**Kick-off: poseable robot figure for trade fairs**

Our client, a software company, wants a mascot that draws visitors to its fair stands. It is a life-size humanoid robot display figure without legs, on a pedestal, and should seem to float. It is white, with black hands and a dark face. We'll build two a year.

**Pose.** It needn't move during the show. The crew changes the pose between days, with hand tools and without taking covers off.
- Head: at least 40° each way.
- Arms: 50° forward and 15° back at the shoulder, 25° at the elbow, 80° each way at the wrist.
- A pose must hold against 40 Nm at the shoulder, 20 Nm at the elbow, 2 Nm at the neck and 1 Nm at the wrist.

**Visitors**
- Some halls forbid drilling. There it must take a 100 N sideways push at the shoulder with a factor of 1.5 against tipping.
- In crowded halls the venue sets M10 floor anchors, and it must take 300 N at 1.4 m.
- People lean on the shoulders (450 N downward) and step on the base (800 N).

**Size and transport**
- Adult height, 2.1 m at most.
- Pedestal at most 450 mm wide and 1.1 m long. Nothing may touch the floor outside a strip 800 mm wide.
- It travels in units of 25 kg at most. Hall floors aren't level.
- The client may want a lamp in it later.

**Money and means.** Making cost: 12,000 euros a figure. We are a display workshop. We don't laminate fibreglass, and two a year won't pay for metal moulds.

# The design

**What tips it**

An adult-size figure has its shoulders about 1.5 m up. I put them at 1,497 mm, so the 100 N push makes 150 Nm, and with the factor of 1.5 the stand must resist 225 Nm. That sizes the base.

My estimate of the pieces adds up to 91 kg. I carry 80 kg in the specification and use it for tipping, where the lower figure is the safe one. The feet stand at 179 mm from the middle, with pads that reach the edge of a 390 mm base: 80 x 9.81 x 0.179 = 140 Nm. That isn't enough even without a factor. Widening the pedestal to the permitted 450 mm moves the feet to about 209 mm and gives 164 Nm. Ballast alone would need 128 kg in all, and still 110 kg on the wider pedestal. That is 30 to 48 kg more steel to carry into every hall.

So I use the 800 mm floor strip. A flat steel plate, 720 x 150 x 6.35 mm, lies lengthwise under the base for transport and swings 90° across it for the show. Its tips are 360 mm out: 80 x 9.81 x 0.36 = 282 Nm if it were rigid. I estimate 250 Nm with its bending counted. For the plate's strength the full 91 kg count. As the figure starts to tip, all 893 N stand on one tip, 252 mm from the end of the saddle's flat underside. That is 225 Nm on 1,008 mm³, or 223 MPa. S235 would leave little over, so this plate is S355. The price is an edge 7 mm high that sticks out 165 mm on each side. Visitors can trip on it, so a soft ramp, 30 mm long and printed in TPU, is bonded round each projecting end. It runs down to an edge 2 mm above the floor, and swings with the plate.

For crowded halls, four M10 anchors pass through the bars that carry the feet. Tightened to 45 Nm, an anchor pulls with about 22 kN. If it pressed on the bar, 33 mm from the foot, it would make 726 Nm, or 530 MPa even in undrilled bar. Each anchor therefore bears on a hollow M20 x 1.5 sleeve, which is screwed down through the bar to the floor after levelling. The preload goes straight down the sleeve.

**A column that leaves air under the waist**

An upright column close behind the back is the easy support, but it fills the space under the figure. I lean the column's front by 15°. At mount height it is 222 mm behind the shoulder line, and 1 m above the floor it is already 327 mm behind it. The lean costs bending, since the root ends up 606 mm behind the shoulders.

The column could carry the load in its own skin. At the mount it is only 55 mm deep, though, and ABS has about a hundredth of steel's stiffness and creeps. I put a steel spine inside, a 44.45 mm square tube with a 4.76 mm wall. The figure's estimated 22.6 kg and the 450 N lean make 672 N x 0.606 m = 407 Nm, or about 49 MPa at the root with the tube's rounded corners counted. The tube is too deep for the column's top, so it stops 215 mm below the mount, and two 9.53 mm side plates carry on from there.

The cover sits on the base alone. The spine stands free in it, with 10 mm in front and 8 mm elsewhere, so sway and weld pull don't reach the painted skin.

Inside the torso, a post, a shoulder bar and a back arm are welded from 31.75 x 2 mm square tube. The back arm is the hardest worked: 672 N x 0.205 m on 2,120 mm³ is 65 MPa.

**Seven joints and a key**

Motors on seven axes would use up much of the 12,000 euros for movement that nobody asked for. Every joint is a friction clamp with end stops. I assume a friction of 0.15.

- **Shoulder.** A 25 mm steel stub turns in a split socket, and two M8 screws at 16 Nm press a cap on it with 20 kN. 2 x 0.15 x 20 kN x 12.5 mm = 75 Nm, against 40. The 25.4 x 1.5 mm arm tube sees 63 MPa at 40 Nm.
- **Elbow.** An M10 bolt at 24 Nm squeezes a steel tongue on two faces with 12 kN. At a mean radius of about 8 mm that holds some 30 Nm, against 20. One cheek of the fork is loose, so the bolt bends nothing.
- **Neck.** An aluminium spigot turns in two acetal bushes, and a slit collar with an M6 screw grips it. At 5 Nm the screw pulls with 4.2 kN. If the collar grips on two lines only, that holds 19 Nm, against 2; as it wraps round the spigot, I expect about 25.
- **Wrist.** An M5 set screw at 3 Nm presses on a groove in a 12 mm pin and holds 4.7 Nm, against 1.

The neck and shoulder screws face backward, and a straight key reaches them through holes in the rear shell. The wrist screw has a hole in the forearm shell. The elbow is hidden in a white ball. Without a hole, half the ball would have to come off for every new pose, so it has a 9 mm key hole over the bolt, though that shows. On the left arm the hole faces outward. On the right it faces the torso, with about 130 mm for the key.

**Skins for two a year**

Laminating is out, and so are metal moulds. I sort the skins by shape. The pedestal curves one way only, so its skins are 4 mm ABS, cut flat, with deck and back bent hot over simple forms. The chest, back, belly and yoke are large and doubly curved, and are vacuum-formed from 3 mm ABS. The torso splits at the sides, and each half's oval is centred 12 mm beyond the seam, which gives it draft. The visor is formed from smoked acrylic.

Shapes with bosses, recesses or undercuts are printed: head, hoods, collar and waist in resin, arm shells and hands in nylon. Each palm is one print with its five fixed digits, which saves assembly.

The steel is sawn stock and laser-cut plate, with turned pieces at the joints, the anchors and the torso's mount. Plywood ribs back the deck. They leave 96 mm free between them, so a 250 mm shoe set across the base, which spreads 800 N over one bay, makes 800 N x 96 mm / 12 = 6.4 Nm on 667 mm³, or about 10 MPa in the 4 mm skin. Screws, dowels, inserts and levelling feet are bought.

There is no wiring. A draw cord runs up the spine into the chest, so a lamp cable can be pulled in later.

**Putting it up**

The crew sets down the base frame and turns its feet from above until it is level. Then they swing out the stabiliser, clamp it and pack its tips where the floor falls away, and in crowded halls also run the sleeves down and anchor it. Three ballast plates go in by their hand holes, then the spine is bolted on and the cover slides on from the front.

The torso hangs by two headed studs in slots of the spine's top plate. Nobody holds it while four M10 bolts go in from inside the column. The back skin closes the column. The arms push into their sockets, and the head drops in last.

**Check against the memo**

- Height: met, 1.85 m against 2.1 m at most. Colours: met, with white skins, black hands and a near-black visor.
- Pedestal: met, 390 mm wide and about 985 mm long over its screw heads, where 450 mm and 1,100 mm are allowed. Floor strip: met, 780 mm of the 800 mm over the ramps.
- Joint ranges: met, with ±45° at the neck, 60° forward and 20° back at the shoulder, 30° at the elbow and ±90° at the wrist. The memo asks for 40°, 50° and 15°, 25° and 80°.
- Holding torques: all above target by calculation. To be tested, since friction decides them.
- New pose without taking covers off: met at neck, shoulders, elbows and wrists, through key holes. The one in the elbow's ball shows.
- 100 N push with a factor of 1.5: about 1.7 by estimate with the stabiliser out. To be tested. On its feet alone the figure belongs in the workshop or behind a barrier, so safety depends on the crew swinging the plate out. A catch must therefore keep the cover from going on until the plate is across, in anchored halls too. That is **missed**. A block in the cover's nose would strike a plate left lengthwise, but let one pass that is swung only halfway. What has to be worked out is a catch that frees the cover at the full 90° alone. The model that follows lacks it, and this holds up its release.
- 300 N at 1.4 m, anchored: 420 Nm less 140 Nm from the weight, over 325 mm, adds 0.86 kN to two anchors together. To be tested with the venue's anchors.
- 450 N on the shoulders: the back arm bears it, at about 85 MPa with all of it 250 mm to one side, and its S235 yields at 235 MPa. The shells under the hand are to be tested.
- 800 N on the base: to be tested, above all under a heel and near the throat of the column.
- Units of 25 kg: 21 kg for the base frame and 13 kg at most for the rest, by estimate. To be weighed.
- Uneven floors: four screwed feet level the frame. To be tested, since the stabiliser has only 1 mm under it. Where the floor rises more than that in the 360 mm to a tip, the plate would strike it, so the crew sets the frame higher there. Steel packers of 1, 2 and 4 mm, 40 mm square and two of each, travel with the frame, and are taped under both tips until less than 1 mm is left. The packers aren't in the model yet. The ramps rise with the plate, so double-sided tape under their edges holds them down to the floor there, which is to be tested too. Tape laid over the edges would leave the 800 mm strip, as only 10 mm of it is left beyond each ramp.
- Lamp later: met as far as the chest, by the cord.
- 12,000 euros: not costed, so not shown. Material, prints, forming, bought parts and workshop hours must be priced before release. Hand-set joints, flat pedestal skins, stock steel and one-piece hands serve it.

design.py (build123d, millimetres) builds the pieces and their assembly, and ends with product, the parts list, where each made piece names the folder of its shop programs. Its other words: bodies: what moves as one, the first standing still; joins: how the copies of a body hold; joints: a tree, each at 0 in the pose drawn; holds_by: the pair that keeps a setting, or hand, or load; stops: copies that meet at the end of a range; cables: drawn only; order: each copy with the way it comes from, and how far; show: about six seconds of the product at work; yearly: how many are made in a year; spec: the ratings, loads, sizes and flows of such a product; drives: what moves each axis; tools: tool points with their payload. Part 1 of 3:

FILE: design.py
"""Legless humanoid display figure on a leaning column: hollow shells on a steel frame, posed by hand and locked.

The figure faces -x and its left arm is on -y. It has no motors and no electrics.
"""

import functools
import math
from bisect import bisect

from build123d import *


# ---- Axes: ranges from the hanging position, and the pose as drawn (left, right)
LEFT, RIGHT = -1, 1
FRONT, REAR = -1, 1
SHOULDER_Z = 1497
SHOULDER_Y = 297  # where the arm's bone crosses the shoulder axis
ARM_SPREAD = 9
UPPER_ARM, FOREARM = 212, 326
HAND_TIP = 35  # the cuff tips the hand back
NECK_RANGE, SHOULDER_RANGE, ELBOW_RANGE, WRIST_RANGE = (-45, 45), (-20, 60), (0, 30), (-90, 90)
SWING, BEND, TURN = {LEFT: 12, RIGHT: -18}, {LEFT: 5, RIGHT: 20}, {LEFT: 64, RIGHT: 35}

# ---- Stock and fits
PLATE_5, PLATE_6, PLATE_8, PLATE_10, PLATE_13, PLATE_16 = 4.76, 6.35, 7.94, 9.53, 12.7, 15.88  # stock gauges
PLYWOOD = 12
WALL = 3  # of the body's shells
GLUE, SEAT_BOND, BOND, WIDE_BOND = 0.1, 0.15, 0.18, 0.3  # bond lines: on a cut edge, in a printed bore, under a block on a formed shell, under a large piece there
SLIP = 0.3  # play of a printed spigot
CLEAR = {3: 3.4, 4: 4.5, 5: 5.5, 6: 6.6, 8: 9, 10: 11, 12: 14}  # clearance holes by thread
SET_HOLE = 6.6  # for an M5 screw on its washer: a shell can be set 0.8 each way
VENT_D = 4  # in each tube that is welded shut
PITCH = {3: 0.5, 4: 0.7, 5: 0.8, 6: 1, 8: 1.25, 10: 1.5, 12: 1.75}

# ---- Pedestal: side view as corners (x, z, radius)
SKIN = 4  # bonded from flat sheet, with seams along the edges
SKIRT_Z, DECK_Z, COLUMN_Z = 9, 166, 1452  # the skirt clears the stabiliser
FLOOR_HALF_WIDTH, SIDE_LEAN, FRONT_LEAN, BACK_LEAN = 195, 4, 15, 20
COLUMN_X, HEEL_X, HEEL_Z = 551, 758, 72
NOSE = ((-221, SKIRT_Z, 0), (-211, 96, 145), (-78, DECK_Z, 270))
THROAT_R, HEEL_R, CROWN_R = 28, 150, 38
SKIN_LUG, SKIN_LUG_Z, HEEL_SCREW_Y, HEEL_SCREW_DEPTH = (40, 20, 20), (150, 565, 980, 1395), 70, 12  # the back skin is screwed on
# The base alone locates the cover. The spine stands free in it: 6 for a quarter degree of weld pull, 2 for a push, and in front 2 for its sag
SPINE_PLAY, SPINE_FRONT_PLAY = 8, 10
PLUG_PLAY, PLUG_END_PLAY, PLUG_DEPTH, PLUG_LEAD, PLUG_FOOT_W = 0.5, 3, 25, 4, 46  # two pegs hold the nose in the rails' mouths

# ---- Torso: heights from the shoulder axis. Rows: z, half width, depth before and behind the side seam
TORSO_ROWS = (
    (-460, 100, 83, 82),
    (-415, 117, 108, 98),
    (-345, 142, 145, 118),
    (-265, 169, 186, 136),
    (-130, 213, 237, 156),
    (-65, 231, 249, 162),
    (0, 252, 230, 162),
    (45, 275, 180, 152),
    (85, 302, 100, 124),
    (123, 334, 0, 0),
)
SEAM_X, SEAM_GAP = 22, 1
SEAM_DRAFT = 12  # each half's oval is centred this far beyond the seam, which gives it draft
SHELL_Y, SHELL_BOTTOM = 220, -415
SHELL_TOP = {FRONT: 80, REAR: 114}  # under the yoke
BLUNT_X, BLUNT_Z, BLUNT_Y, BLUNT_CUTTER = 74, 106, 190, (50, 20)  # the rear shell's top edge is cut square, under the yoke
ACCESS_HALF_WIDTH, ACCESS_Z, ACCESS_R = 172, 25, 20  # opening under the yoke
BELLY_ARCH = ((0, -104), (52, -111), (88, -138), (100, -188), (90, -270), (71, -345), (52, -383), (0, -391))  # y, z
BELLY_PANEL = (-48, 122, -403, -88)  # back edge, half width, bottom, top
FLOOR_DEPTH, FLOOR_LIP, FLOOR_T = 14, 10, 9
# Behind each side seam, a ribbed strip on the rear shell enters a clip on the front shell; x from the seam
STRIP_Z, STRIP_X, STRIP_RIB_X, STRIP_RIB_DEPTH = (-402, -112), (-12, 18), (3, 7), 24
CLIP_Z, CLIP_X, CLIP_REACH, CLIP_PLAY, CLIP_LEAD = (-370, -140), (-34, -14), -1, 0.4, (3, 1.2)

# Shoulder hood: its lip is an oval in a plane that leans out at the top and at the back
HOOD_CENTRE = (25, 251, 16)
HOOD_LIP, HOOD_LEAN = (83, 99), (0.21, 0.24)
HOOD_FLOOR_Y, HOOD_FLOOR_R, HOOD_HOLE = 215, 58, 80

# Yoke and collar: in the collar's frame, z along its axis
COLLAR_AT, COLLAR_TILT = (-4, 0, 133), 26
COLLAR_R, COLLAR_BORE_R, COLLAR_FOOT = 102, 92, (112, 122, 103)  # foot radius: front, side, back
YOKE_GAP, YOKE_DROP, YOKE_HALF_WIDTH = 1, 82, 225
YOKE_CORNER = (140, 197)  # the edge leaves its plane at this y: front, rear
YOKE_HOLE_R, YOKE_BEAD, YOKE_RIDGE = 94, (2.2, 16), (2.5, 50)  # bead and ridge: height, width
BUTTON_AT, BUTTON_SIZE = (-138, 53), (32, 22)  # y, z; length, width

# Waist: each rib is (radius, z) from its top down, about an axis that leans; its core (x, radius) stands upright
WAIST_LEAN, WAIST_AT = 6, (9, 0, -456)
UPPER_RIB = ((58, 9), (82, 0), (87, -5), (81, -28), (75, -30), (78, -34), (64, -59), (40, -68))
LOWER_RIB = ((40, -76), (61, -85), (66, -90), (58, -113), (52, -115), (55, -119), (41, -149), (24, -162))
UPPER_CORE, LOWER_CORE, WAIST_JOINT_Z = (8, 62), (16, 43), -527

# ---- Head: in its own frame, about the ear's centre, tipped forward
HEAD_AT, HEAD_TILT = (-58, 0, 238), 12
HEAD_PROFILE = (
    (0, 114), (50, 107), (94, 80), (121, 36), (126, -18), (107, -63), (67, -92), (18, -108), (-32, -121),
    (-64, -130), (-83, -132), (-90, -119), (-95, -80), (-99, -30), (-99, 20), (-91, 57), (-66, 87), (-34, 106),
)  # x, z in the middle plane
HEAD_HALF_WIDTH, HEAD_CROWN_R, EAR_FLAT_R = 96, 114, 61
EAR_D, EAR_GAP, EAR_DEPTH = 113, 3, 3
FACE_X, FACE_SEAM = -68, 1.2
LIP_T, LIP_L, LIP_ROOT, LIP_LEDGE, LIP_PLAY = 2, 6, 3, 2, 0.2  # the lips that locate the head's three prints in each other
PEAK, PEAK_RISE, PEAK_BLEND = ((14, 26, 62), (22, 44, 74), (30, 60, 77), (36, 61, 75), (44, 45, 66), (53, 19, 46)), 16, 5  # z, reach, half width
VISOR_OUTLINE = ((40, 29), (53, 25), (59, 12), (59, -6), (52, -25), (32, -44), (0, -52))  # y, z from the top edge down
VISOR_T, VISOR_HALF_WIDTH, VISOR_Z = 2, 64, (-58, 34)  # the pane behind the window

# ---- Arms: z up the bone. Rows: z, half depth, half width, inward shift
UPPER_ARM_ROWS = ((0, 77, 66, 7), (-50, 76, 65, 6), (-110, 69, 61, 4), (-170, 60, 55, 1), (-215, 55, 51, 0))
DOME_HEIGHT = 72
UPPER_ARM_END, UPPER_ARM_SLANT = -165, (11, 21)  # the end slopes down to the outside and to the back
FOREARM_ROWS = ((-20, 60), (-50, 61), (-110, 60), (-175, 53), (-245, 42), (-FOREARM, 33))  # z, radius
CUP_ROWS = ((-42, 10, 61), (-33, 14, 60), (-25, 17, 56), (-20, 19, 48), (-18, 20, 38))  # z, slant, radius
GUARD_R, GUARD_TOP, GUARD_HALF_WIDTH = 57, 10, 34  # lip behind the elbow
CORE_R, CORE_STEM_R, CORE_TOP = 21.5, (17.5, 19.5), 29
CORE_FOOT = (-14.6, 8)  # z, slant: the ball ends above the cup, so that its halves slide off
CORE_KEY_HOLE = 9  # for a 6 mm key, or a bit that is 7.3 over its corners
CUFF_R, CUFF_NECK, CUFF_BEND_R, CUFF_GAP = 27, 8, 28, 1

# Hand: z up from the cuff's face, the back of the right hand on +y. Rows: z, half width, half thickness
PALM_ROWS = ((0, 24, 21), (-24, 31, 21), (-50, 39, 19), (-72, 42, 15), (-88, 41, 11))
FINGER_W, FINGER_R, KNUCKLE_D, KNUCKLE_H, FINGER_ROOT = 16, 5.5, 12.5, 2, 20
FINGERS = (
    (-30, -90, 4, (26, 28, 27)), (-10, -95, 2, (29, 30, 27)), (10, -97, 1, (27, 29, 25)), (30, -95, 0, (26, 25, 22)),
)  # x, z of the knuckle, spread, lengths of the segments
THUMB_AT, THUMB_ANGLE, THUMB_SPREAD, THUMB_BALL, THUMB = (-18, -4, -46), 46, 8, 30, (23, 29)

# ---- Base frame and spine
RAIL, RAIL_WALL, RAIL_X, RAIL_Y, RAIL_Z = 38.1, 2, (-190, 745), 110, 39
RAIL_TOP = RAIL_Z + RAIL
CROSS_BAR_W, CROSS_BAR_T, BOLT_Y = 50.8, 12.7, 52
UNDER_RAIL = RAIL_Z - CROSS_BAR_T
END_MEMBER_X = (-127, 636)
BALLAST, BALLAST_X, BALLAST_BOLT_X, HAND_HOLE, HAND_HOLE_X = (432, 176), 210, 150, (100, 28), 186
BALLAST_TOP = RAIL_Z + 3 * PLATE_16
STABILISER, STABILISER_WAIST, STABILISER_TIP_R, STABILISER_Z, STABILISER_SWING = (720, 150), 260, 25, 1, 90  # it swings out under the skirt
SADDLE_W, SADDLE_R, SADDLE_Z, SWIVEL_HOLE, SWIVEL_CLAMP_R = 244, 8, STABILISER_Z + PLATE_6, 8.3, 55
SWIVEL_BOLTS = [(x, 0) for x in (-SWIVEL_CLAMP_R, 0, SWIVEL_CLAMP_R)]
RAMP_L, RAMP_EDGE, RAMP_LAND, RAMP_START = 30, 1, 2, 180  # round each end of the stabiliser, from just inside the skirt
NOSE_BAR_X, HEEL_BAR_X, FOOT_BAR_L = -184, HEEL_X - SKIN - CROSS_BAR_W / 2, 375
FOOT_Y, ANCHOR_Y = 179, 146
ANCHOR_THREAD, ANCHOR_PITCH, ANCHOR_H, ANCHOR_FLANGE, ANCHOR_RELIEF = 20, 1.5, 50, (31, 8), (17.7, 3)  # the sleeve round a floor anchor
FOOT_D, FOOT_PAD, FOOT_H, FOOT_STEM, FOOT_KEY = 32, 4, 10, 40, 5  # the pad runs out under the skirt
ROOT_PLATE, ROOT_BOLT_X = (200, 150), 75
ROOT_TOP = RAIL_TOP + CROSS_BAR_T + PLATE_10
SPINE, SPINE_WALL, SPINE_SHORT = 44.45, 4.76, 215  # the tube ends this far under the mount, where the column grows too shallow for it
SPINE_CAP = SPINE - SPINE_WALL
BRACKET_T, BRACKET_LAP, BRACKET_TOP, LAP_LAND = PLATE_10, 90, 15, 8
GUSSET_H, GUSSET_HALF = 170, 90
MOUNT_Z, MOUNT_H, MOUNT_W, MOUNT_R = 1392, 100, 130, 8
MOUNT_BOLT_Y, DOWEL_D, DOWEL_PRESS, DOWEL_PLAY = 50, 8, 0.03, 0.2
DECK_NOTCH, DECK_NOTCH_RISE = (MOUNT_H + 3 * SPINE_PLAY + MOUNT_R, MOUNT_W + 2 * SPINE_PLAY, MOUNT_R), (SPINE_PLAY + MOUNT_R) / 2
MOUNT_BOLTS = [(x, s * MOUNT_BOLT_Y) for x in (-32, 32) for s in (LEFT, RIGHT)]
HOOKS = [(35, s * 25) for s in (LEFT, RIGHT)]  # the torso's studs, and the slots that they drop into
HOOK_D, HOOK_HEAD, HOOK_TAIL, HOOK_PLAY, HOOK_LEAD, HOOK_LIFT = 12, (18, 5), (10, 14), 0.5, 3, 28
CORD_X, CORD_HOLE = 35, 12
COLUMN_RIBS = (320, 620, 900, 1180)  # above the floor, at the column's front
BASE_RIBS = (-10, 98, 206, 314, 422)  # close enough that a visitor may step on the deck
RIB_ARCH, RIB_HORN, RIB_PLAY = 35, 12, 1  # a base rib arches over the ballast, and reaches down beside the rails, above the anchors' heads

# ---- Torso frame, in the torso
BAR, BAR_WALL = 31.75, 2
POST_END = -402
CARRIER_T = PLATE_6
CARRIER_TOP = BAR / 2 + CARRIER_T
REAR_CARRIER_X, REAR_CARRIER_H = 122, 48
LUG, CHEST_LUG, BACK_LUG_Y = 26, (-120, 148), 104
LOW_LUG_X, LOW_LUG_Z = {FRONT: -64, REAR: 90}, -398
PAD_Z, PAD_BORE, PAD_WALL = -111, (144, 112), 4
FLOOR_Z = SHELL_BOTTOM - FLOOR_DEPTH
WAIST_SEAT, WAIST_WALL, WAIST_PILOT, WAIST_NUT_Z, WAIST_ROD = 1.5, 4, 4, -592, 210
WAIST_PILLAR_D, NUT_WELL_D, NUT_WELL_H = 34, 23, 14

# ---- Neck: it leans forward, on a ledge bent up from the chest carrier; heights from the ledge
NECK_TILT, LEDGE_X, LEDGE_R, NECK_SEAT = 18, 3, 6.5, 37
LEDGE_L, LEDGE_W, RELIEF = 68, 84, 7
SPIGOT_D, SPIGOT_TUBE_D, SPIGOT_BORE, SPIGOT_TOP_D, SPIGOT_FIT = 30, 31.75, 19.05, 25, 64
HOUSING_D, HOUSING_BORE, HOUSING_H, HOUSING_PILOT, HOUSING_LIP = 44.45, 36, 50, 42, (31.75, 3)
HOUSING_TOP, HOUSING_MOUTH, HOUSING_STEP = HOUSING_H - 0.5, 38, 30  # the mouth takes the upper bush and the clamp collar's pilot
BUSH_H, BUSH_FLOOR = 16, 3
BUSH_PLAY, BUSH_PRESS = 0.3, 0.09  # the press closes the bore by as much, and the weld by 0.1 more
CLAMP_H, CLAMP_W, CLAMP_Y, CLAMP_SLIT = 12.7, 50.8, (-32, 34), 4
CLAMP_SCREW_Y, CLAMP_PLAY, KEY_HOLE = 25, 0.1, 16
CLAMP_PILOT_D, CLAMP_PILOT_H, CLAMP_LEAD = HOUSING_MOUTH - 0.15, 3.175, 1
CLAMP_FIXINGS = [(-17, -23), (17, -23)]
KEEPER_GROOVE_D, KEEPER_GROOVE_W = 25, 6.4
NECK_PLATE_Z, NECK_PLATE_D = 140.5, 60
HELMET_FLOOR, NUT_POCKET = 7, 4
NECK_SCREWS = [(x, y) for x in (-16, 16) for y in (-16, 16)]
NECK_PIN_R, NECK_PIN_D, NECK_PIN_L = 47, 8, 70
NECK_FLOAT = 3  # round spigot and pin in the sleeve: 1.7 for a degree on the ledge's bend, and 0.8 for setting the yoke
SLEEVE_DEPTH, SLEEVE_FLOOR, SLEEVE_LEGS, LEG_D, LEG_FLOOR = 20, 6, [(-52, 0), (26, -60), (26, 60)], 16, 5
EAR_PILOT_D = 40

# ---- Shoulder: a 25 H8/f7 stub in a split socket, which is clamped from behind; z outward from the socket's face, x to the back
SOCKET_Y, SOCKET_D, SOCKET_L, SOCKET_SPIGOT, SOCKET_DEPTH, SOCKET_VENT = 205, 60, 58, 10, 48, 20
CAP, CAP_GAP, CAP_END_PLAY, CAP_SCREW_Y = 25.4, 2, 0.5, 20
CAP_Z, CAP_BACK = -CAP / 2 - CAP_END_PLAY, CAP + CAP_GAP / 2
STUB_D, STUB_PLAY, STUB_L, SHANK_D = 25, 0.04, 46, 42
STUB_GROOVE_Z, STUB_GROOVE_D, KEEPER_FLAT, KEEPER_FLAT_END = -36, 19, 22, -45
STOP_R, STOP_D, STOP_L, STOP_PROUD, STOP_FLAT_L = 22.5, 8, 16, 5, 6
FLANGE_D, FLANGE_T, HUB_BOLT_Y, HUB_DOWEL_Y, HUB_DOWEL_PROUD, HUB_DOWEL_DEPTH = 76, 10, 30, 15, 7, 9
HUB_D, HUB_TOP, HUB_END, HUB_FLAT, HUB_FLAT_END = 38, 42, -62, 9, 40  # the hub lies along the bone, and its flat is square to the stub
STUB_END = SHOULDER_Y - HUB_FLAT - SOCKET_Y
FLANGE_Z = STUB_END - FLANGE_T

# ---- Elbow and wrist
ARM_TUBE, ARM_TUBE_WALL, TUBE_SPIGOT = 25.4, 1.5, 14
TUBE_PLUG_D = ARM_TUBE - 2 * ARM_TUBE_WALL - 0.2
FORK_D, FORK_SHOULDER, FORK_FLOOR, TONGUE_Y = 30, 68, 15, -1.5
CHEEK_Y = (TONGUE_Y + PLATE_8 / 2, 13.2)  # the fork's fixed cheek
JAW_Y, JAW_R, JAW_HEEL, JAW_GAP, JAW_HOLE = TONGUE_Y - PLATE_8 / 2, 11, 17, 0.2, 10.5  # its loose one
TONGUE_R, TONGUE_NECK, TONGUE_TAB, TONGUE_SHOULDER, TONGUE_TANG, PIVOT_HOLE = 13.5, 20, (5, 9), 25, (12, 8), 10.1
TUBE_CAP_D = 24
CORE_SCREW_ANGLE, CORE_SCREW_DIP, CORE_SCREW_R, CORE_SCREW_Z = 32, 10, 18.4, 21  # the driver passes between upper arm and guard
PIN_D, PIN_PLAY, PIN_L, PIN_COLLAR, PIN_SHANK, PIN_ROUND, PIN_FLAT = 12, 0.04, 50, (18, 2), 38, 6, 4.5
GROOVE_Z, GROOVE_W, GROOVE_D = 18, 5.4, 9
SLEEVE_L = 36
PEG_R, PEG_W, PEG_H, PEG_ARC = 20, 5, 4.5, 15

# ---- Turned pieces: (radius, z) round their half sections
LEAD = 0.5  # lead-in chamfer
BAR_PLUG_R, STUB_R = BAR / 2 - BAR_WALL - 0.1, (STUB_D - STUB_PLAY) / 2
ANCHOR_SLEEVE_PROFILE = (
    (CLEAR[10] / 2, 0), (ANCHOR_FLANGE[0] / 2 - LEAD, 0), (ANCHOR_FLANGE[0] / 2, LEAD), (ANCHOR_FLANGE[0] / 2, ANCHOR_FLANGE[1]),
    (ANCHOR_THREAD / 2, ANCHOR_FLANGE[1]), (ANCHOR_THREAD / 2, ANCHOR_H - 1), (ANCHOR_THREAD / 2 - 1, ANCHOR_H), (CLEAR[10] / 2, ANCHOR_H),
)
HOOK_GRIP, HOOK_TAIL_R = PLATE_13 + HOOK_PLAY, (HOOK_TAIL[0] - SLIP) / 2
HOOK_PROFILE = (
    (0, -HOOK_GRIP - HOOK_HEAD[1]), (HOOK_HEAD[0] / 2 - LEAD, -HOOK_GRIP - HOOK_HEAD[1]), (HOOK_HEAD[0] / 2, LEAD - HOOK_GRIP - HOOK_HEAD[1]),
    (HOOK_HEAD[0] / 2, -HOOK_GRIP - 1), (HOOK_HEAD[0] / 2 - 1, -HOOK_GRIP), (HOOK_D / 2, -HOOK_GRIP), (HOOK_D / 2, 0), (HOOK_TAIL_R, 0),
    (HOOK_TAIL_R, HOOK_TAIL[1] - LEAD), (HOOK_TAIL_R - LEAD, HOOK_TAIL[1]), (0, HOOK_TAIL[1]),
)
SOCKET_PROFILE = (
    (SOCKET_VENT / 2, -SOCKET_DEPTH), (STUB_D / 2, -SOCKET_DEPTH), (STUB_D / 2, -LEAD), (STUB_D / 2 + LEAD, 0), (SOCKET_D / 2 - LEAD, 0), (SOCKET_D / 2, -LEAD),
    (SOCKET_D / 2, -SOCKET_L), (BAR_PLUG_R, -SOCKET_L), (BAR_PLUG_R, LEAD - SOCKET_L - SOCKET_SPIGOT), (BAR_PLUG_R - LEAD, -SOCKET_L - SOCKET_SPIGOT),
    (SOCKET_VENT / 2, -SOCKET_L - SOCKET_SPIGOT),
)
STUB_PROFILE = (
    (0, -STUB_L), (STUB_R - 1, -STUB_L), (STUB_R, 1 - STUB_L), (STUB_R, 0), (SHANK_D / 2, 0), (SHANK_D / 2, FLANGE_Z),
    (FLANGE_D / 2, FLANGE_Z), (FLANGE_D / 2, STUB_END - LEAD), (FLANGE_D / 2 - LEAD, STUB_END), (0, STUB_END),
)
HUB_PROFILE = (
    (0, HUB_END - TUBE_SPIGOT), (TUBE_PLUG_D / 2 - LEAD, HUB_END - TUBE_SPIGOT), (TUBE_PLUG_D / 2, HUB_END - TUBE_SPIGOT + LEAD), (TUBE_PLUG_D / 2, HUB_END),
    (HUB_D / 2, HUB_END), (HUB_D / 2, HUB_TOP), (0, HUB_TOP),
)
FORK_PROFILE = (
    (0, 0), (FORK_D / 2, 0), (FORK_D / 2, FORK_SHOULDER), (TUBE_PLUG_D / 2, FORK_SHOULDER), (TUBE_PLUG_D / 2, FORK_SHOULDER + TUBE_SPIGOT - LEAD),
    (TUBE_PLUG_D / 2 - LEAD, FORK_SHOULDER + TUBE_SPIGOT), (0, FORK_SHOULDER + TUBE_SPIGOT),
)
WRIST_SLEEVE_PROFILE = (
    (PIN_D / 2, LEAD), (PIN_D / 2 + LEAD, 0), (ARM_TUBE / 2 - LEAD, 0), (ARM_TUBE / 2, LEAD), (ARM_TUBE / 2, SLEEVE_L), (TUBE_PLUG_D / 2, SLEEVE_L),
    (TUBE_PLUG_D / 2, SLEEVE_L + TUBE_SPIGOT - LEAD), (TUBE_PLUG_D / 2 - LEAD, SLEEVE_L + TUBE_SPIGOT), (PIN_D / 2, SLEEVE_L + TUBE_SPIGOT),
)
PIN_TOP, PIN_FIT_R = PIN_COLLAR[1] + PIN_L, (PIN_D - PIN_PLAY) / 2
WRIST_PIN_PROFILE = (
    (0, -PIN_SHANK), (PIN_D / 2 - LEAD, -PIN_SHANK), (PIN_D / 2, LEAD - PIN_SHANK), (PIN_D / 2, 0), (PIN_COLLAR[0] / 2, 0), (PIN_COLLAR[0] / 2, PIN_COLLAR[1]),
    (PIN_FIT_R, PIN_COLLAR[1]), (PIN_FIT_R, PIN_TOP - 1), (PIN_FIT_R - 1, PIN_TOP), (0, PIN_TOP),
)
HOUSING_PROFILE = (
    (HOUSING_BORE / 2, 0), (HOUSING_LIP[0] / 2, 0), (HOUSING_LIP[0] / 2, -HOUSING_LIP[1]), (HOUSING_D / 2, -HOUSING_LIP[1]),
    (HOUSING_D / 2, HOUSING_H - CARRIER_T), (HOUSING_PILOT / 2, HOUSING_H - CARRIER_T), (HOUSING_PILOT / 2, HOUSING_TOP - LEAD),
    (HOUSING_PILOT / 2 - LEAD, HOUSING_TOP), (HOUSING_MOUTH / 2 + LEAD, HOUSING_TOP), (HOUSING_MOUTH / 2, HOUSING_TOP - LEAD),
    (HOUSING_MOUTH / 2, HOUSING_STEP), (HOUSING_BORE / 2, HOUSING_STEP),
)
BUSH_IN, BUSH_OUT, FOOT_BUSH_OUT = (SPIGOT_D + BUSH_PLAY) / 2, (HOUSING_MOUTH + BUSH_PRESS) / 2, (HOUSING_BORE + BUSH_PRESS) / 2
BUSH_SEAT, FOOT_BUSH_SEAT = (((r - LEAD, 0), (r, LEAD), (r, BUSH_H)) for r in (BUSH_OUT, FOOT_BUSH_OUT))
BUSH_MOUTH = ((BUSH_IN + LEAD, BUSH_H), (BUSH_IN, BUSH_H - LEAD))
BUSH_PROFILE = ((BUSH_IN, 0), *BUSH_SEAT, *BUSH_MOUTH)
FOOT_BUSH_PROFILE = ((10, 0), *FOOT_BUSH_SEAT, *BUSH_MOUTH, (BUSH_IN, BUSH_FLOOR), (10, BUSH_FLOOR))
SPIGOT_Z = BUSH_FLOOR - HOUSING_H
KEEPER_Z = CLAMP_H / 2 - SPIGOT_Z
SPIGOT_L, SPIGOT_TOP_R = NECK_PLATE_Z - SPIGOT_Z, SPIGOT_TOP_D / 2 + 0.03  # pressed into the neck plate
SPIGOT_PROFILE = (
    (SPIGOT_BORE / 2, 0), (SPIGOT_D / 2 - 1, 0), (SPIGOT_D / 2, 1), (SPIGOT_D / 2, SPIGOT_FIT), (SPIGOT_TUBE_D / 2, SPIGOT_FIT + 2), (SPIGOT_TUBE_D / 2, SPIGOT_L), (SPIGOT_TOP_R, SPIGOT_L),
    (SPIGOT_TOP_R, SPIGOT_L + 9 - LEAD), (SPIGOT_TOP_R - LEAD, SPIGOT_L + 9), (SPIGOT_BORE / 2, SPIGOT_L + 9),
)


# ================================================================ Helpers
MIN, MAX = (Align.CENTER, Align.CENTER, Align.MIN), (Align.CENTER, Align.CENTER, Align.MAX)


def sin(degrees):
    return math.sin(math.radians(degrees))


def cos(degrees):
    return math.cos(math.radians(degrees))


def tan(degrees):
    return math.tan(math.radians(degrees))


def steps(first, last, count):
    return [first + (last - first) * k / (count - 1) for k in range(count)]


def placed(frame, *point):
    """A point of a frame, seen from outside it."""
    return (frame * Pos(*point)).position


def crossing(f, low, high):
    """Where f passes from negative, at low, to positive, at high."""
    for _ in range(24):
        middle = (low + high) / 2
        low, high = (middle, high) if f(middle) < 0 else (low, middle)
    return low


def faired(xs, ys):
    """The natural spline through a column of a table of rows."""
    gaps = [b - a for a, b in zip(xs, xs[1:])]
    rates = [(b - a) / h for a, b, h in zip(ys, ys[1:], gaps)]
    bends = [0.0] * len(xs)
    for _ in range(40):
        for k in range(1, len(xs) - 1):
            bends[k] = (6 * (rates[k] - rates[k - 1]) - gaps[k - 1] * bends[k - 1] - gaps[k] * bends[k + 1]) / (2 * (gaps[k - 1] + gaps[k]))

    def value(x):
        k = min(max(bisect(xs, x) - 1, 0), len(gaps) - 1)
        t = (x - xs[k]) / gaps[k]
        sag = ((1 - t) ** 3 - (1 - t)) * bends[k] + (t**3 - t) * bends[k + 1]
        return ys[k] + t * (ys[k + 1] - ys[k]) + sag * gaps[k] ** 2 / 6

    return value


def columns(rows):
    """Each further column of a table as a smooth function of the first."""
    keys, *values = zip(*sorted(rows))
    return [faired(keys, column) for column in values]


def section(*runs):
    """A loft's section: each run of points is a smooth curve or one corner; straight lines join the runs."""
    runs, edges = [[Vector(p) for p in run] for run in runs], []
    for run, following in zip(runs, runs[1:] + runs[:1]):
        if len(run) > 1:
            edges.append(Edge.make_spline(run, parameters=list(range(len(run)))))
        if (run[-1] - following[0]).length > 1e-6:
            edges.append(Edge.make_line(run[-1], following[0]))
    return Face(Wire(edges))


def ring(points):
    """A loft's section that is one closed smooth curve."""
    return Face(Wire([Edge.make_spline([Vector(p) for p in points], periodic=True, parameters=list(range(len(points) + 1)))]))


def oval(plane, a, b, power=2):
    """An oval section with half axes a and b; a higher power makes it fuller."""
    full = lambda v: math.copysign(abs(v) ** (2 / power), v)
    return ring([plane.from_local_coords((a * full(cos(t)), b * full(sin(t)))) for t in range(0, 360, 30 if power > 2 else 20)])


def level(z, x=0, y=0, slant=0):
    """A plane at height z whose +x side is raised by slant."""
    return Plane((x, y, z), x_dir=(cos(slant), 0, sin(slant)), z_dir=(-sin(slant), 0, cos(slant)))


def lofted(sections):
    """A loft as a tool, for adding to or cutting from a piece."""
    return Solid.make_loft([s.outer_wire() for s in sections])


def turned(*profile):
    """The half section of a turned piece from (radius, z) corners."""
    return Face(Wire.make_polygon([(r, 0, z) for r, z in profile]))


def rounded(corners):
    """Lines and tangent arcs through (x, y, radius) corners, as lists of two or three points."""
    points = [Vector(x, y) for x, y, _ in corners]
    runs, start = [], points[0]
    for before, corner, after, (_, _, radius) in zip(points, points[1:], points[2:], corners[1:]):
        a, b = (before - corner).normalized(), (after - corner).normalized()
        half = a.get_angle(b) / 2
        runs.append([start, corner + a * (radius / tan(half))])
        start = corner + b * (radius / tan(half))
        if radius:
            runs.append([runs[-1][1], corner + (a + b).normalized() * (radius / sin(half) - radius), start])
    return [*runs, [start, points[-1]]]


def path(runs):
    return [Edge.make_line(*run) if len(run) == 2 else Edge.make_three_point_arc(*run) for run in runs]


def outline(corners):
    """A flat face through (x, y, radius) corners, of which the first is sharp."""
    face = Face(Wire(path(rounded([*corners, corners[0]]))))
    return face if face.normal_at().Z > 0 else -face


def stop_slot(radius, middle, half_angle, pin, play):
    """A curved slot whose ends meet a pin at half_angle to either side of middle."""
    half, w = half_angle - math.degrees(play / 2 / radius), (pin + play) / 2
    point = lambda r, a: Vector(r * cos(middle + a), r * sin(middle + a))
    tip = lambda s: point(radius, s * half) + point(w, s * (half + 90))
    outer, inner = ([point(r, a) for a in (-half, 0, half)] for r in (radius + w, radius - w))
    return Face(Wire(path([outer, [outer[2], tip(1), inner[2]], inner[::-1], [inner[0], tip(-1), outer[0]]])))


def of_side(part, side):
    """The right-hand piece as built, or its mirror image for the left."""
    return part if side == RIGHT else part.mirror(Plane.XZ)


# ================================================================ Frames
TORSO = Pos(0, 0, SHOULDER_Z)
COLLAR = Pos(COLLAR_AT) * Rot(0, -COLLAR_TILT, 0)  # in the torso
HEAD = Pos(HEAD_AT) * Rot(0, -HEAD_TILT, 0)  # in the torso
NECK = Pos(LEDGE_X, 0, CARRIER_TOP + LEDGE_R) * Rot(0, -NECK_TILT, 0) * Pos(NECK_SEAT, 0, -LEDGE_R)  # in the torso
SHOULDER = {s: TORSO * Pos(0, s * SHOULDER_Y, 0) * Rot(0, SWING[s], 0) for s in (LEFT, RIGHT)}
ARM = {s: SHOULDER[s] * Rot(s * ARM_SPREAD, 0, 0) for s in (LEFT, RIGHT)}
FORK = {s: ARM[s] * Pos(0, 0, -UPPER_ARM) for s in (LEFT, RIGHT)}
ELBOW = {s: FORK[s] * Rot(0, BEND[s], 0) for s in (LEFT, RIGHT)}
WRIST = {s: ELBOW[s] * Pos(0, 0, -FOREARM - CUFF_GAP) * Rot(0, 0, s * TURN[s]) for s in (LEFT, RIGHT)}


def cuff_face(side):
    """The hand's frame in the wrist's."""
    return Pos(0, side * CUFF_BEND_R, -CUFF_NECK) * Rot(side * HAND_TIP, 0, 0) * Pos(0, -side * CUFF_BEND_R, 0)


def finger_frames(side):
    """The four knuckles and the thumb's in the hand's frame; a finger runs along -z."""
    x, y, z = THUMB_AT
    thumb = Pos(x, side * y, z) * Rot(0, THUMB_SPREAD, 0) * Rot(-side * THUMB_ANGLE, 0, 0) * Pos(0, 0, -THUMB_BALL)
    return [Pos(x, 0, z) * Rot(0, spread, 0) for x, z, spread, _ in FINGERS], thumb


def stub_frame(side):
    """On the socket's face, z outward and x to the back, in the shoulder's frame."""
    return Plane((0, side * (SOCKET_Y - SHOULDER_Y), 0), x_dir=(1, 0, 0), z_dir=(0, side, 0)).location


def core_screw(side):
    return Rot(0, 0, side * CORE_SCREW_ANGLE) * Pos(CORE_SCREW_R, 0, CORE_SCREW_Z) * Rot(0, 90 + CORE_SCREW_DIP, 0)


def column_front(z):
    return COLUMN_X - (z - DECK_Z) * tan(FRONT_LEAN)


def column_back(z):
    return HEEL_X - (z - HEEL_Z) * tan(BACK_LEAN)


def between_cheeks(z):
    """Half the room between the pedestal's cheeks."""
    return FLOOR_HALF_WIDTH - z * tan(SIDE_LEAN) - SKIN / cos(SIDE_LEAN)


def skin_seat(side, z):
    """On the back skin's inner face: z out of it, x along its edge, y toward the cheek."""
    taper = math.degrees(math.atan(cos(BACK_LEAN) * tan(SIDE_LEAN)))
    corner = Pos(column_back(z) - SKIN / cos(BACK_LEAN), side * between_cheeks(z), z)
    return corner * Rot(0, 90 - BACK_LEAN, 0) * Rot(0, 0, side * (taper - 90) + 90) * Pos(0, -SKIN_LUG[1] / 2 - GLUE)


def rib_seat(side, z):
    """In the corner between the column's front and a cheek: z along the corner, x to the back, y outward."""
    corner = (column_front(z) + SKIN / cos(FRONT_LEAN), side * between_cheeks(z), z)
    along = Vector(-tan(FRONT_LEAN), -side * tan(SIDE_LEAN), 1) * side
    return Plane(corner, x_dir=(cos(FRONT_LEAN), 0, sin(FRONT_LEAN)), z_dir=along).offset(-PLYWOOD / 2).location


FLIP = Rot(180, 0, 0)
MOUNT = Pos(column_front(MOUNT_Z), 0, MOUNT_Z) * Rot(0, -90 - FRONT_LEAN, 0)  # on the column's front: x up it, z out of it
SPINE_PLATE = MOUNT * Pos(0, 0, -SKIN)
TORSO_PLATE = SPINE_PLATE * Pos(0, 0, PLATE_13)
BACK_ARM_END, _, BACK_ARM_Z = placed(TORSO.inverse() * TORSO_PLATE, 0, 0, PLATE_10)
ROOT_X = column_front(ROOT_TOP) + (SKIN + SPINE_FRONT_PLAY + SPINE / 2) / cos(FRONT_LEAN)
SPINE_FOOT = Pos(ROOT_X, 0, ROOT_TOP) * Rot(0, -FRONT_LEAN, 0)  # z up the spine
SPINE_LENGTH = placed(SPINE_FOOT.inverse() * MOUNT, 0, 0, 0).Z - SPINE_SHORT
CHEST_SEAT = {s: Pos(CHEST_LUG[0], s * CHEST_LUG[1], BAR / 2) for s in (LEFT, RIGHT)}  # inserts, in the torso
BACK_SEAT = {s: Pos(REAR_CARRIER_X + PLATE_5, s * BACK_LUG_Y, BACK_ARM_Z) * Rot(0, -90, 0) for s in (LEFT, RIGHT)}
LOW_SEAT = {half: Pos(x, 0, LOW_LUG_Z) * FLIP for half, x in LOW_LUG_X.items()}
STUB = {s: SHOULDER[s] * stub_frame(s) for s in (LEFT, RIGHT)}
SOCKET = {s: TORSO * Pos(0, s * SHOULDER_Y, 0) * Rot(0, sum(SHOULDER_RANGE) / 2, 0) * stub_frame(s) for s in (LEFT, RIGHT)}
HAND = {s: WRIST[s] * cuff_face(s) for s in (LEFT, RIGHT)}
HUB_FACE = Rot(-ARM_SPREAD, 0, 0) * stub_frame(RIGHT) * Pos(0, 0, STUB_END)  # in the right arm; y is down
CAP_SEATS = [Pos(CAP_BACK, y, CAP_Z) * Rot(0, 90, 0) for y in (-CAP_SCREW_Y, CAP_SCREW_Y)]  # in the socket
KEEPER_SEAT = Pos(KEEPER_FLAT, 0, STUB_GROOVE_Z) * Rot(0, 90, 0)
SKIN_SEATS = [skin_seat(s, z) for z in SKIN_LUG_Z for s in (LEFT, RIGHT)]
HEEL_SEATS = [Pos(HEEL_X - SKIN, s * HEEL_SCREW_Y, RAIL_Z - CROSS_BAR_T / 2) * Rot(0, 90, 0) for s in (LEFT, RIGHT)]

# ================================================================ The torso's skin
half_width = columns(TORSO_ROWS)[0]
depth_squared = dict(zip((FRONT, REAR), columns([(z, f * (f + 2 * SEAM_DRAFT), b * (b + 2 * SEAM_DRAFT)) for z, _, f, b in TORSO_ROWS])))


def above_skin(x, y, z, half=None):
    """How far a point lies outside the torso's skin, whose level sections are two half ovals."""
    half = half or (FRONT if x < SEAM_X else REAR)
    d, wide, deep = half * (x - SEAM_X), half_width(z), depth_squared[half](z)
    value = lambda h: d * (d + 2 * SEAM_DRAFT) - depth_squared[half](h) * (1 - (y / half_width(h)) ** 2)
    return value(z) / math.hypot(2 * (d + SEAM_DRAFT), 2 * deep * y / wide**2, value(z + 0.5) - value(z - 0.5))


def on_skin(origin, way, offset=0, half=None):
    """Where a ray from inside meets the skin, or a layer that lies offset outside it."""
    (x, y, z), (u, v, w) = origin, Vector(way).normalized()
    out = lambda t: above_skin(x + u * t, y + v * t, z + w * t, half) - offset
    far = next(t for t in range(10, 500, 10) if out(t) > 0)
    t = crossing(out, far - 10, far)
    return Vector(x + u * t, y + v * t, z + w * t)


def skin_arc(half, z, offset, start=0):
    """Half of a level section, from seam to seam; start moves its ends away from the seam."""
    deep, wide = math.sqrt(depth_squared[half](z)), half_width(z)
    return [on_skin((SEAM_X + half * start, 0, z), (half * deep * sin(t), wide * cos(t), 0), offset, half) for t in steps(0, 180, 17)]


def skin_levels(low, high):
    """Heights for a loft's sections, closer together where the shoulders round off."""
    top = TORSO_ROWS[-1][0]
    return [top - t * t for t in steps(math.sqrt(top - low), math.sqrt(top - high), max(round((high - low) / 24), 5))]


def skin_layer(half, outer, inner, low, high):
    """Sections of a shell between two offsets."""
    return [section(skin_arc(half, z, outer, SEAM_GAP / 2), skin_arc(half, z, inner, SEAM_GAP / 2)[::-1]) for z in skin_levels(low, high)]


def skin_body(half, offset, low, high, start=0):
    """All that lies within an offset."""
    return lofted([section(skin_arc(half, z, offset, start)) for z in skin_levels(low, high)])


# ================================================================ Pedestal skins
CROWN_FRONT = (column_front(COLUMN_Z), COLUMN_Z, 0)  # the crown meets the column's front at a right angle
CROWN_Z = crossing(lambda z: (z - COLUMN_Z) - (column_back(z) - CROWN_FRONT[0]) * tan(FRONT_LEAN), COLUMN_Z, COLUMN_Z + 50)
DECK_END_Z = COLUMN_Z - SKIN * cos(FRONT_LEAN)
DECK_LINE = (*NOSE, (COLUMN_X, DECK_Z, THROAT_R), (column_front(DECK_END_Z), DECK_END_Z, 0))
BACK_LINE = (CROWN_FRONT, (column_back(CROWN_Z), CROWN_Z, CROWN_R), (HEEL_X, HEEL_Z, HEEL_R), (HEEL_X, SKIRT_Z, 0))
EDGE_GAP = SKIN * tan(SIDE_LEAN) / 2  # a square cut edge meets the leaning cheek


def skin_band(line):
    """The side view of a bent skin whose outer face follows the line."""
    outer = rounded(line)
    inward = lambda edge, t: edge @ t + Vector((edge % t).Y, -(edge % t).X) * SKIN
    inner = [[inward(edge, t) for t in steps(0, 1, len(run))] for run, edge in zip(outer, path(outer))]
    return Plane.XZ * Face(Wire(path([*outer, [outer[-1][-1], inner[-1][-1]], *inner[::-1], [inner[0][0], outer[0][0]]])))


def bent_skin(line):
    with BuildPart() as skin:
        extrude(skin_band(line), FLOOR_HALF_WIDTH, both=True)
        with BuildSketch(Plane.YZ):
            Trapezoid(2 * (between_cheeks(0) - EDGE_GAP), SHOULDER_Z, 90 - SIDE_LEAN, align=(Align.CENTER, Align.MIN))
        extrude(amount=HEEL_X + 10, both=True, mode=Mode.INTERSECT)
    return skin.part


def make_deck():
    """Nose, top of the base and front of the column in one strip."""
    with BuildPart() as deck:
        add(bent_skin(DECK_LINE))
        with BuildSketch(Plane(MOUNT)):  # notch for the spine's mount plate, open at the top
            with Locations((DECK_NOTCH_RISE, 0)):
                RectangleRounded(*DECK_NOTCH)
        extrude(amount=20, both=True, mode=Mode.SUBTRACT)
    return deck.part


def make_back_skin():
    """Comes off for the mount bolts, the rear root bolts and the rear feet, and frees the cover"""
    with BuildPart() as back:
        add(bent_skin(BACK_LINE))
        with Locations(*SKIN_SEATS):
            Cylinder(CLEAR[5] / 2, 3 * SKIN, mode=Mode.SUBTRACT)
        with Locations(*HEEL_SEATS):
            Cylinder(SET_HOLE / 2, 3 * SKIN, mode=Mode.SUBTRACT)
    return back.part


def make_skin_lug():
    """Bonded inside a cheek, with an insert for a screw of the back skin"""
    length, width, depth = SKIN_LUG
    splay = depth * sin(SIDE_LEAN) * sin(BACK_LEAN)
    with BuildPart() as lug:
        with BuildSketch(Plane.YZ):
            Polygon((-width / 2, 0), (-width / 2, -depth), (width / 2 + splay, -depth), (width / 2, 0), align=None)
        extrude(amount=length / 2, both=True)
        Hole(3, 12)
    return lug.part


def make_nose_peg():
    """Bonded in the nose. It plugs a rail's mouth, x along the rail, and holds the cover's front down and on its line"""
    size, nose = RAIL - 2 * (RAIL_WALL + PLUG_PLAY), path(rounded(DECK_LINE))[1]
    with BuildPart() as peg:
        with BuildSketch(Plane.XZ):
            with Locations(nose.arc_center - Vector(RAIL_X[0], RAIL_Z + RAIL / 2)):
                Circle(nose.radius - SKIN - BOND)
        extrude(amount=PLUG_FOOT_W / 2, both=True)
        with Locations((-PLUG_END_PLAY, 0, 0)):
            Box(RAIL, 2 * PLUG_FOOT_W, size, align=(Align.MAX, Align.CENTER, Align.CENTER), mode=Mode.INTERSECT)
        with BuildSketch(Plane.YZ.offset(-PLUG_END_PLAY)):
            RectangleRounded(size, size, PLUG_LEAD + 1)
        extrude(amount=PLUG_END_PLAY + PLUG_DEPTH)
        chamfer(peg.edges().group_by(Axis.X)[-1], PLUG_LEAD)
    return peg.part


def make_cheek():
    with BuildPart() as cheek:
        extrude(outline([(x, z / cos(SIDE_LEAN), r) for x, z, r in (*DECK_LINE[:-1], *BACK_LINE)]), SKIN)
    return cheek.part


# ================================================================ Torso shells
def belly_arch():
    """The belly's recess, seen from the front."""
    points = [*BELLY_ARCH, *((-y, z) for y, z in BELLY_ARCH[-2:0:-1])]
    return Face(Wire([Edge.make_spline([(0, y, z) for y, z in points], periodic=True)]))


def access_notch():
    w, z, top = ACCESS_HALF_WIDTH, ACCESS_Z, SHELL_TOP[FRONT] + 30
    return Plane.YZ * outline([(w, top, 0), (-w, top, 0), (-w, z, ACCESS_R), (w, z, ACCESS_R)])


def torso_shell(half):
    with BuildPart() as shell:
        loft(skin_layer(half, 0, -WALL, SHELL_BOTTOM, SHELL_TOP[half]))
        Box(1000, 2 * SHELL_Y - 2 * (SEAM_GAP - BOND) * (half == FRONT), 1000, mode=Mode.INTERSECT)  # the front comes off between the hoods
    return shell.part


def make_front_shell():
    with BuildPart() as shell:
        add(torso_shell(FRONT))
        extrude(belly_arch(), 300, dir=(-1, 0, 0), mode=Mode.SUBTRACT)
        extrude(access_notch(), 300, both=True, mode=Mode.SUBTRACT)
    return shell.part


def key_way(seat):
    """Where a key on a screw inside the torso passes the rear shell, as (y, z)."""
    spot = on_skin(seat.position, placed(seat, 0, 0, 1) - seat.position, -WALL / 2)
    return round(spot.Y), round(spot.Z)


def rear_openings():
    """Window for the back mount, and ways for a straight key to the clamps and keepers of neck and shoulders"""
    _, neck_z = key_way(NECK * Pos(0, 0, CLAMP_H / 2) * Rot(0, 90, 0))
    (y, high), (_, low), (keeper_y, keeper_z) = (key_way(TORSO.inverse() * SOCKET[RIGHT] * seat) for seat in (*CAP_SEATS, KEEPER_SEAT))
    with BuildSketch(Plane.YZ) as openings:
        with Locations((0, PAD_Z)):
            RectangleRounded(*PAD_BORE, MOUNT_R)
        with Locations((CLAMP_SCREW_Y / 2, neck_z)):
            SlotCenterToCenter(CLAMP_SCREW_Y, KEY_HOLE)
        with Locations((-y, (high + low) / 2), (y, (high + low) / 2)):
            SlotCenterToCenter(high - low, KEY_HOLE, rotation=90)
        with Locations((-keeper_y, keeper_z), (keeper_y, keeper_z)):
            Circle(KEY_HOLE / 2)
    return openings.sketch


def make_rear_shell():
    with BuildPart() as shell:
        add(torso_shell(REAR))
        extrude(rear_openings(), 300, dir=(1, 0, 0), mode=Mode.SUBTRACT)
        with BuildSketch(Plane.YZ.offset(BLUNT_X)):
            with Locations((0, BLUNT_Z + BLUNT_CUTTER[0] / 2)):
                SlotCenterToCenter(2 * BLUNT_Y, BLUNT_CUTTER[0])
        extrude(amount=-BLUNT_CUTTER[1], mode=Mode.SUBTRACT)
    return shell.part


def behind_seam(x, z, depth=0):
    """On the bond line inside the right flank, x from the side seam, or depth further in."""
    return on_skin((SEAM_X + x, 0, z), (0, 1, 0), -WALL - BOND) - Vector(0, depth, 0)


def tongue_back(x, z, depth=0):
    """On the back of the strip's tongue, which runs straight the way that the front shell goes on, or depth further in."""
    return behind_seam(STRIP_X[0], z, WALL + depth) + Vector(x - STRIP_X[0], 0, 0)


def make_seam_strip(side):
    """Bonded in the rear shell. Its tongue backs the front shell's edge, and its rib carries a push on the flank to the floor and the hood"""
    (front, rear), (rib_front, rib_rear), (lead, drop) = STRIP_X, STRIP_RIB_X, CLIP_LEAD

    def across(z):
        corners = [
            tongue_back(front, z, -drop), tongue_back(front + lead, z), tongue_back(rib_front, z), tongue_back(rib_front, z, STRIP_RIB_DEPTH),
            tongue_back(rib_rear, z, STRIP_RIB_DEPTH), behind_seam(rib_rear, z, WALL), behind_seam(rear, z, WALL),
        ]
        return section(*([behind_seam(x, z) for x in steps(*run, 3)] for run in ((rear, 0), (0, front))), *([corner] for corner in corners))

    with BuildPart() as strip:
        loft([across(z) for z in steps(*STRIP_Z, 9)])
        if side == LEFT:
            mirror(about=Plane.XZ, mode=Mode.REPLACE)
    return strip.part


def make_seam_clip(side):
    """Bonded in the front shell. It slides behind the strip's tongue, so that neither edge of the seam can step past the other"""
    (front, root), (lead, drop), back = CLIP_X, CLIP_LEAD, CLIP_PLAY + WALL

    def across(z):
        corners = [
            tongue_back(root, z, CLIP_PLAY), tongue_back(CLIP_REACH - lead, z, CLIP_PLAY), tongue_back(CLIP_REACH, z, CLIP_PLAY + drop),
            tongue_back(CLIP_REACH, z, back), tongue_back(root, z, back + drop), behind_seam(front, z, WALL),
        ]
        return section([behind_seam(x, z) for x in steps(front, root, 3)], *([corner] for corner in corners))

    with BuildPart() as clip:
        loft([across(z) for z in steps(*CLIP_Z, 9)])
        if side == LEFT:
            mirror(about=Plane.XZ, mode=Mode.REPLACE)
    return clip.part


BELLY_OUTER, BELLY_INNER = -WALL - WIDE_BOND, -2 * WALL - WIDE_BOND


def make_belly_panel():
    """The floor of the belly's recess, bonded behind the front shell"""
    back, half, low, high = BELLY_PANEL
    with BuildPart() as panel:
        loft(skin_layer(FRONT, BELLY_OUTER, BELLY_INNER, low, high))
        with Locations((back - 200, 0, 0)):
            Box(400, 2 * half, 1000, mode=Mode.INTERSECT)
    return panel.part

def hood_section(angle):
    """Across the right hood's wall, angle from the top toward the back: over the band and the lip, down the dish, and back inside."""
    out, across = Vector(sin(angle), 0, cos(angle)), Vector(0, 1, 0)
    cx, cy, cz = HOOD_CENTRE
    hub = Vector(cx / 2, 0, cz / 2)
    radius = lambda offset: (on_skin(hub + across * SHELL_Y, out, offset) - hub).dot(out)
    beside = lambda r: hub + out * r - Vector(cx, 0, cz)
    lip_r = crossing(lambda r: (beside(r).X / HOOD_LIP[0]) ** 2 + (beside(r).Z / HOOD_LIP[1]) ** 2 - 1, 0, 200)
    seam_y, back_y = SHELL_Y + BOND, HOOD_FLOOR_Y - WALL
    lip_y = seam_y + math.hypot(cy - seam_y + HOOD_LEAN[0] * beside(lip_r).X + HOOD_LEAN[1] * beside(lip_r).Z, WALL)
    base_r, spigot_r = radius(0), radius(-WALL) - 2 * SLIP
    hole_r = crossing(lambda r: (hub + out * r).length - HOOD_HOLE / 2, 0, 200)
    floor_r, flare = hole_r + HOOD_FLOOR_R - HOOD_HOLE / 2, lip_r + 4 - base_r
    point = lambda r, y: hub + out * r + across * y
    band = [point(base_r + flare * (t**2.4 if flare < 0 else 1 - (1 - t) ** 1.6), seam_y + (lip_y - seam_y) * t) for t in (0, 0.25, 0.5, 0.72, 0.88, 1)]
    dish = [point(floor_r + (lip_r - floor_r) * sin(t), HOOD_FLOOR_Y + (lip_y - HOOD_FLOOR_Y) * (1 - cos(t)) / (1 - cos(75))) for t in steps(75, 0, 5)]
    return section(band, dish, [point(hole_r, HOOD_FLOOR_Y)], [point(hole_r, back_y)], [point(spigot_r, back_y)], [point(spigot_r, seam_y)])


@functools.cache
def right_hood():
    with BuildPart() as hood:
        for start in (0, 180):
            loft([hood_section(a) for a in steps(start, start + 180, 19)])
    return hood.part


def make_shoulder_hood(side):
    with BuildPart() as hood:
        add(of_side(right_hood(), side))
    return hood.part


# ---- Yoke and collar: lofted round the collar's axis, in its frame
YOKE_HUB = Vector(0, 0, -200)


def yoke_point(azimuth, polar, offset):
    """A point over the skin, azimuth from the front and polar from the collar's axis; a faint ridge runs down the chest."""
    way = Vector(-cos(azimuth) * sin(polar), sin(azimuth) * sin(polar), cos(polar))
    hub = placed(COLLAR, *YOKE_HUB)
    reach = (on_skin(hub, placed(COLLAR, *(YOKE_HUB + way)) - hub, offset) - hub).length
    ridge = YOKE_RIDGE[0] * max(1 - abs(way.Y) * reach / YOKE_RIDGE[1], 0) ** 2 * (azimuth < 90)
    return YOKE_HUB + way * (reach + ridge)


def yoke_at(azimuth, radius, offset=YOKE_GAP + WALL):
    """The same, at a radius from the collar's axis."""
    polar = crossing(lambda p: math.hypot(*tuple(yoke_point(azimuth, p, offset))[:2]) - radius, 0, 60)
    return yoke_point(azimuth, polar, offset)


@functools.cache
def yoke_edge(azimuth):
    """The polar angle of the edge: it lies in one plane across chest and back, and sweeps up over the shoulders."""
    corner = YOKE_CORNER[azimuth > 90]

    def beyond(polar):
        p = yoke_point(azimuth, polar, YOKE_GAP + WALL / 2)
        return math.hypot(max(p.Y - corner, 0) / (YOKE_HALF_WIDTH - corner), max(-p.Z, 0) / YOKE_DROP) - 1

    return crossing(beyond, 10, 75)


def yoke_column(azimuth):
    """The inner and outer face from near the axis to past the edge, with the rolled bead of the front."""
    edge = yoke_edge(azimuth)
    per_degree = (yoke_point(azimuth, edge + 0.5, 0) - yoke_point(azimuth, edge - 0.5, 0)).length
    span, height = (edge - 12) * per_degree, YOKE_BEAD[0] * min(max((75 - azimuth) / 25, 0), 1)
    backs = [3.5 * k + (span - 3.5 * 16) * (max(k, 0) / 16) ** 4 for k in range(16, -4, -1)]
    inner, thick = [], []
    for back in backs:
        polar, bead = edge - back / per_degree, height * cos(90 * min(max(back / YOKE_BEAD[1] * 2 - 1, 0), 1)) ** 2
        inner.append(yoke_point(azimuth, polar, YOKE_GAP + bead))
        thick.append(yoke_point(azimuth, polar, YOKE_GAP + bead + WALL) - inner[-1])
    return inner, [p + t for p, t in zip(inner, thick)]


YOKE_AZIMUTHS = steps(0, 180, 61)


def yoke_outline():
    """The trimmed edge, seen along the collar's axis."""
    edge = [yoke_point(a, yoke_edge(a), YOKE_GAP + WALL) for a in YOKE_AZIMUTHS]
    points = [(p.X, p.Y) for p in edge] + [(p.X, -p.Y) for p in edge[-2:0:-1]]
    return Face(Wire([Edge.make_spline(points, periodic=True)]))


def make_yoke():
    with BuildPart() as yoke:
        loft([section(outer, inner[::-1]) for inner, outer in map(yoke_column, YOKE_AZIMUTHS)])
        mirror(about=Plane.XZ)
        extrude(Pos(0, 0, -YOKE_DROP) * yoke_outline(), 2 * YOKE_DROP, dir=(0, 0, 1), mode=Mode.INTERSECT)
        Cylinder(YOKE_HOLE_R, 2 * YOKE_DROP + 20, mode=Mode.SUBTRACT)
    return yoke.part


def collar_section(azimuth):
    """From the bore over the rim, down the flare, and back along the yoke."""
    point = lambda r, z: Vector(-r * cos(azimuth), r * sin(azimuth), z)
    front, side, back = COLLAR_FOOT
    foot_r = side + ((front if azimuth < 90 else back) - side) * cos(azimuth) ** 2
    seat = [yoke_at(azimuth, r, YOKE_GAP + WALL + WIDE_BOND) for r in steps(foot_r, COLLAR_BORE_R, 4)]
    toe = seat[0].Z + 1
    flare = [point(COLLAR_R + (foot_r - COLLAR_R) * t**1.6, -2 + (toe + 2) * t**0.9) for t in steps(0, 1, 5)]
    rim = [point(COLLAR_BORE_R, -1.5), point(COLLAR_BORE_R + 2, -0.3), point(COLLAR_R - 3, -0.3), flare[0]]
    return section(rim, flare, seat)


def make_collar():
    """The yoke's collar, printed and bonded on, since its back has no draft"""
    with BuildPart() as collar:
        loft([collar_section(a) for a in steps(0, 180, 19)])
        mirror(about=Plane.XZ)
    return collar.part


def make_chest_button():
    y, z = BUTTON_AT
    spot, beside, above = (on_skin((0, y + dy, z + dz), (-1, 0, 0), YOKE_GAP + WALL) for dy, dz in ((0, 0), (-1, 0), (0, 1)))
    seat = Plane(spot, x_dir=beside - spot, z_dir=(beside - spot).cross(above - spot))
    length, width = BUTTON_SIZE
    with BuildPart() as button:
        with BuildSketch(seat.offset(2.5)):
            Ellipse(length / 2, width / 2)
        extrude(amount=-6)
        with BuildSketch(seat.offset(2.5)):
            Ellipse(length / 2 - 4, width / 2 - 4)
        extrude(amount=-1.2, mode=Mode.SUBTRACT)
        add(skin_body(FRONT, YOKE_GAP + WALL + BOND, z - 30, z + 30), mode=Mode.SUBTRACT)
    return button.part


def make_neck_sleeve():
    """The black dish in the collar. Its three legs hold the yoke down, and its slot ends the head's turn"""
    upright = COLLAR.inverse()
    r, rim, floor_r = COLLAR_BORE_R - SEAT_BOND, -4, COLLAR_BORE_R - 20
    with BuildPart() as sleeve:
        revolve(turned((0, -SLEEVE_DEPTH), (floor_r, -SLEEVE_DEPTH), (r - WALL, rim - 7), (r - WALL, rim), (r, rim), (r, rim - 9), (floor_r + 1, -SLEEVE_DEPTH - SLEEVE_FLOOR), (0, -SLEEVE_DEPTH - SLEEVE_FLOOR)), Axis.Z)
        for x, y in SLEEVE_LEGS:
            with BuildPart() as leg:
                with Locations(upright * Pos(x, y, CARRIER_TOP)):
                    Cylinder(LEG_D / 2, 130, align=MIN)
                split(bisect_by=level(-SLEEVE_DEPTH - 1), keep=Keep.BOTTOM)
            with Locations(upright * Pos(x, y, CARRIER_TOP + LEG_FLOOR)):
                Cylinder(LEG_D / 2 - 2, 130, align=MIN, mode=Mode.SUBTRACT)
                Cylinder(SET_HOLE / 2, 2 * LEG_FLOOR + 2, mode=Mode.SUBTRACT)
        with BuildSketch(Plane(upright * NECK * Pos(0, 0, NECK_PLATE_Z))):
            Circle(SPIGOT_TUBE_D / 2 + NECK_FLOAT)
            add(stop_slot(NECK_PIN_R, 0, NECK_RANGE[1], NECK_PIN_D, 2 * NECK_FLOAT))
        extrude(amount=-NECK_PIN_L - 5, mode=Mode.SUBTRACT)
    return sleeve.part


def make_back_pad():
    """Hides the mount plates between the back and the column, and keeps the spine's play from the column's front"""
    with BuildPart() as pad:
        with BuildSketch(Plane.YZ.offset(REAR_CARRIER_X)):
            with Locations((0, PAD_Z)):
                RectangleRounded(PAD_BORE[0] + 2 * PAD_WALL, PAD_BORE[1] + 2 * PAD_WALL, MOUNT_R + PAD_WALL)
                RectangleRounded(*PAD_BORE, MOUNT_R, mode=Mode.SUBTRACT)
        extrude(amount=150)
        split(bisect_by=Plane(TORSO.inverse() * MOUNT).offset(SPINE_FRONT_PLAY))
        add(skin_body(REAR, BOND, PAD_Z - 80, PAD_Z + 80), mode=Mode.SUBTRACT)
    return pad.part


def shell_lug(half, offset, seat, size):
    """A block bonded inside a shell; seat is the frame of its insert, and size is its box in the torso"""
    (x0, x1), (y0, y1), (z0, z1) = size
    with BuildPart() as lug:
        with Locations(((x0 + x1) / 2, (y0 + y1) / 2, (z0 + z1) / 2)):
            Box(abs(x1 - x0), y1 - y0, z1 - z0)
        add(skin_body(half, offset - BOND, z0 - 20, z1 + 20), mode=Mode.INTERSECT)
        with Locations(seat):
            Hole(3, 12)
    return lug.part


def make_chest_lug(side):
    x, y = CHEST_LUG
    return shell_lug(FRONT, -WALL, CHEST_SEAT[side], ((x + LUG / 2, -300), (side * y - LUG / 2, side * y + LUG / 2), (BAR / 2 - LUG, BAR / 2)))


def make_back_lug(side):
    y = side * BACK_LUG_Y
    return shell_lug(REAR, -WALL, BACK_SEAT[side], ((REAR_CARRIER_X + PLATE_5, 300), (y - LUG / 2, y + LUG / 2), (BACK_ARM_Z - LUG / 2, BACK_ARM_Z + LUG / 2)))
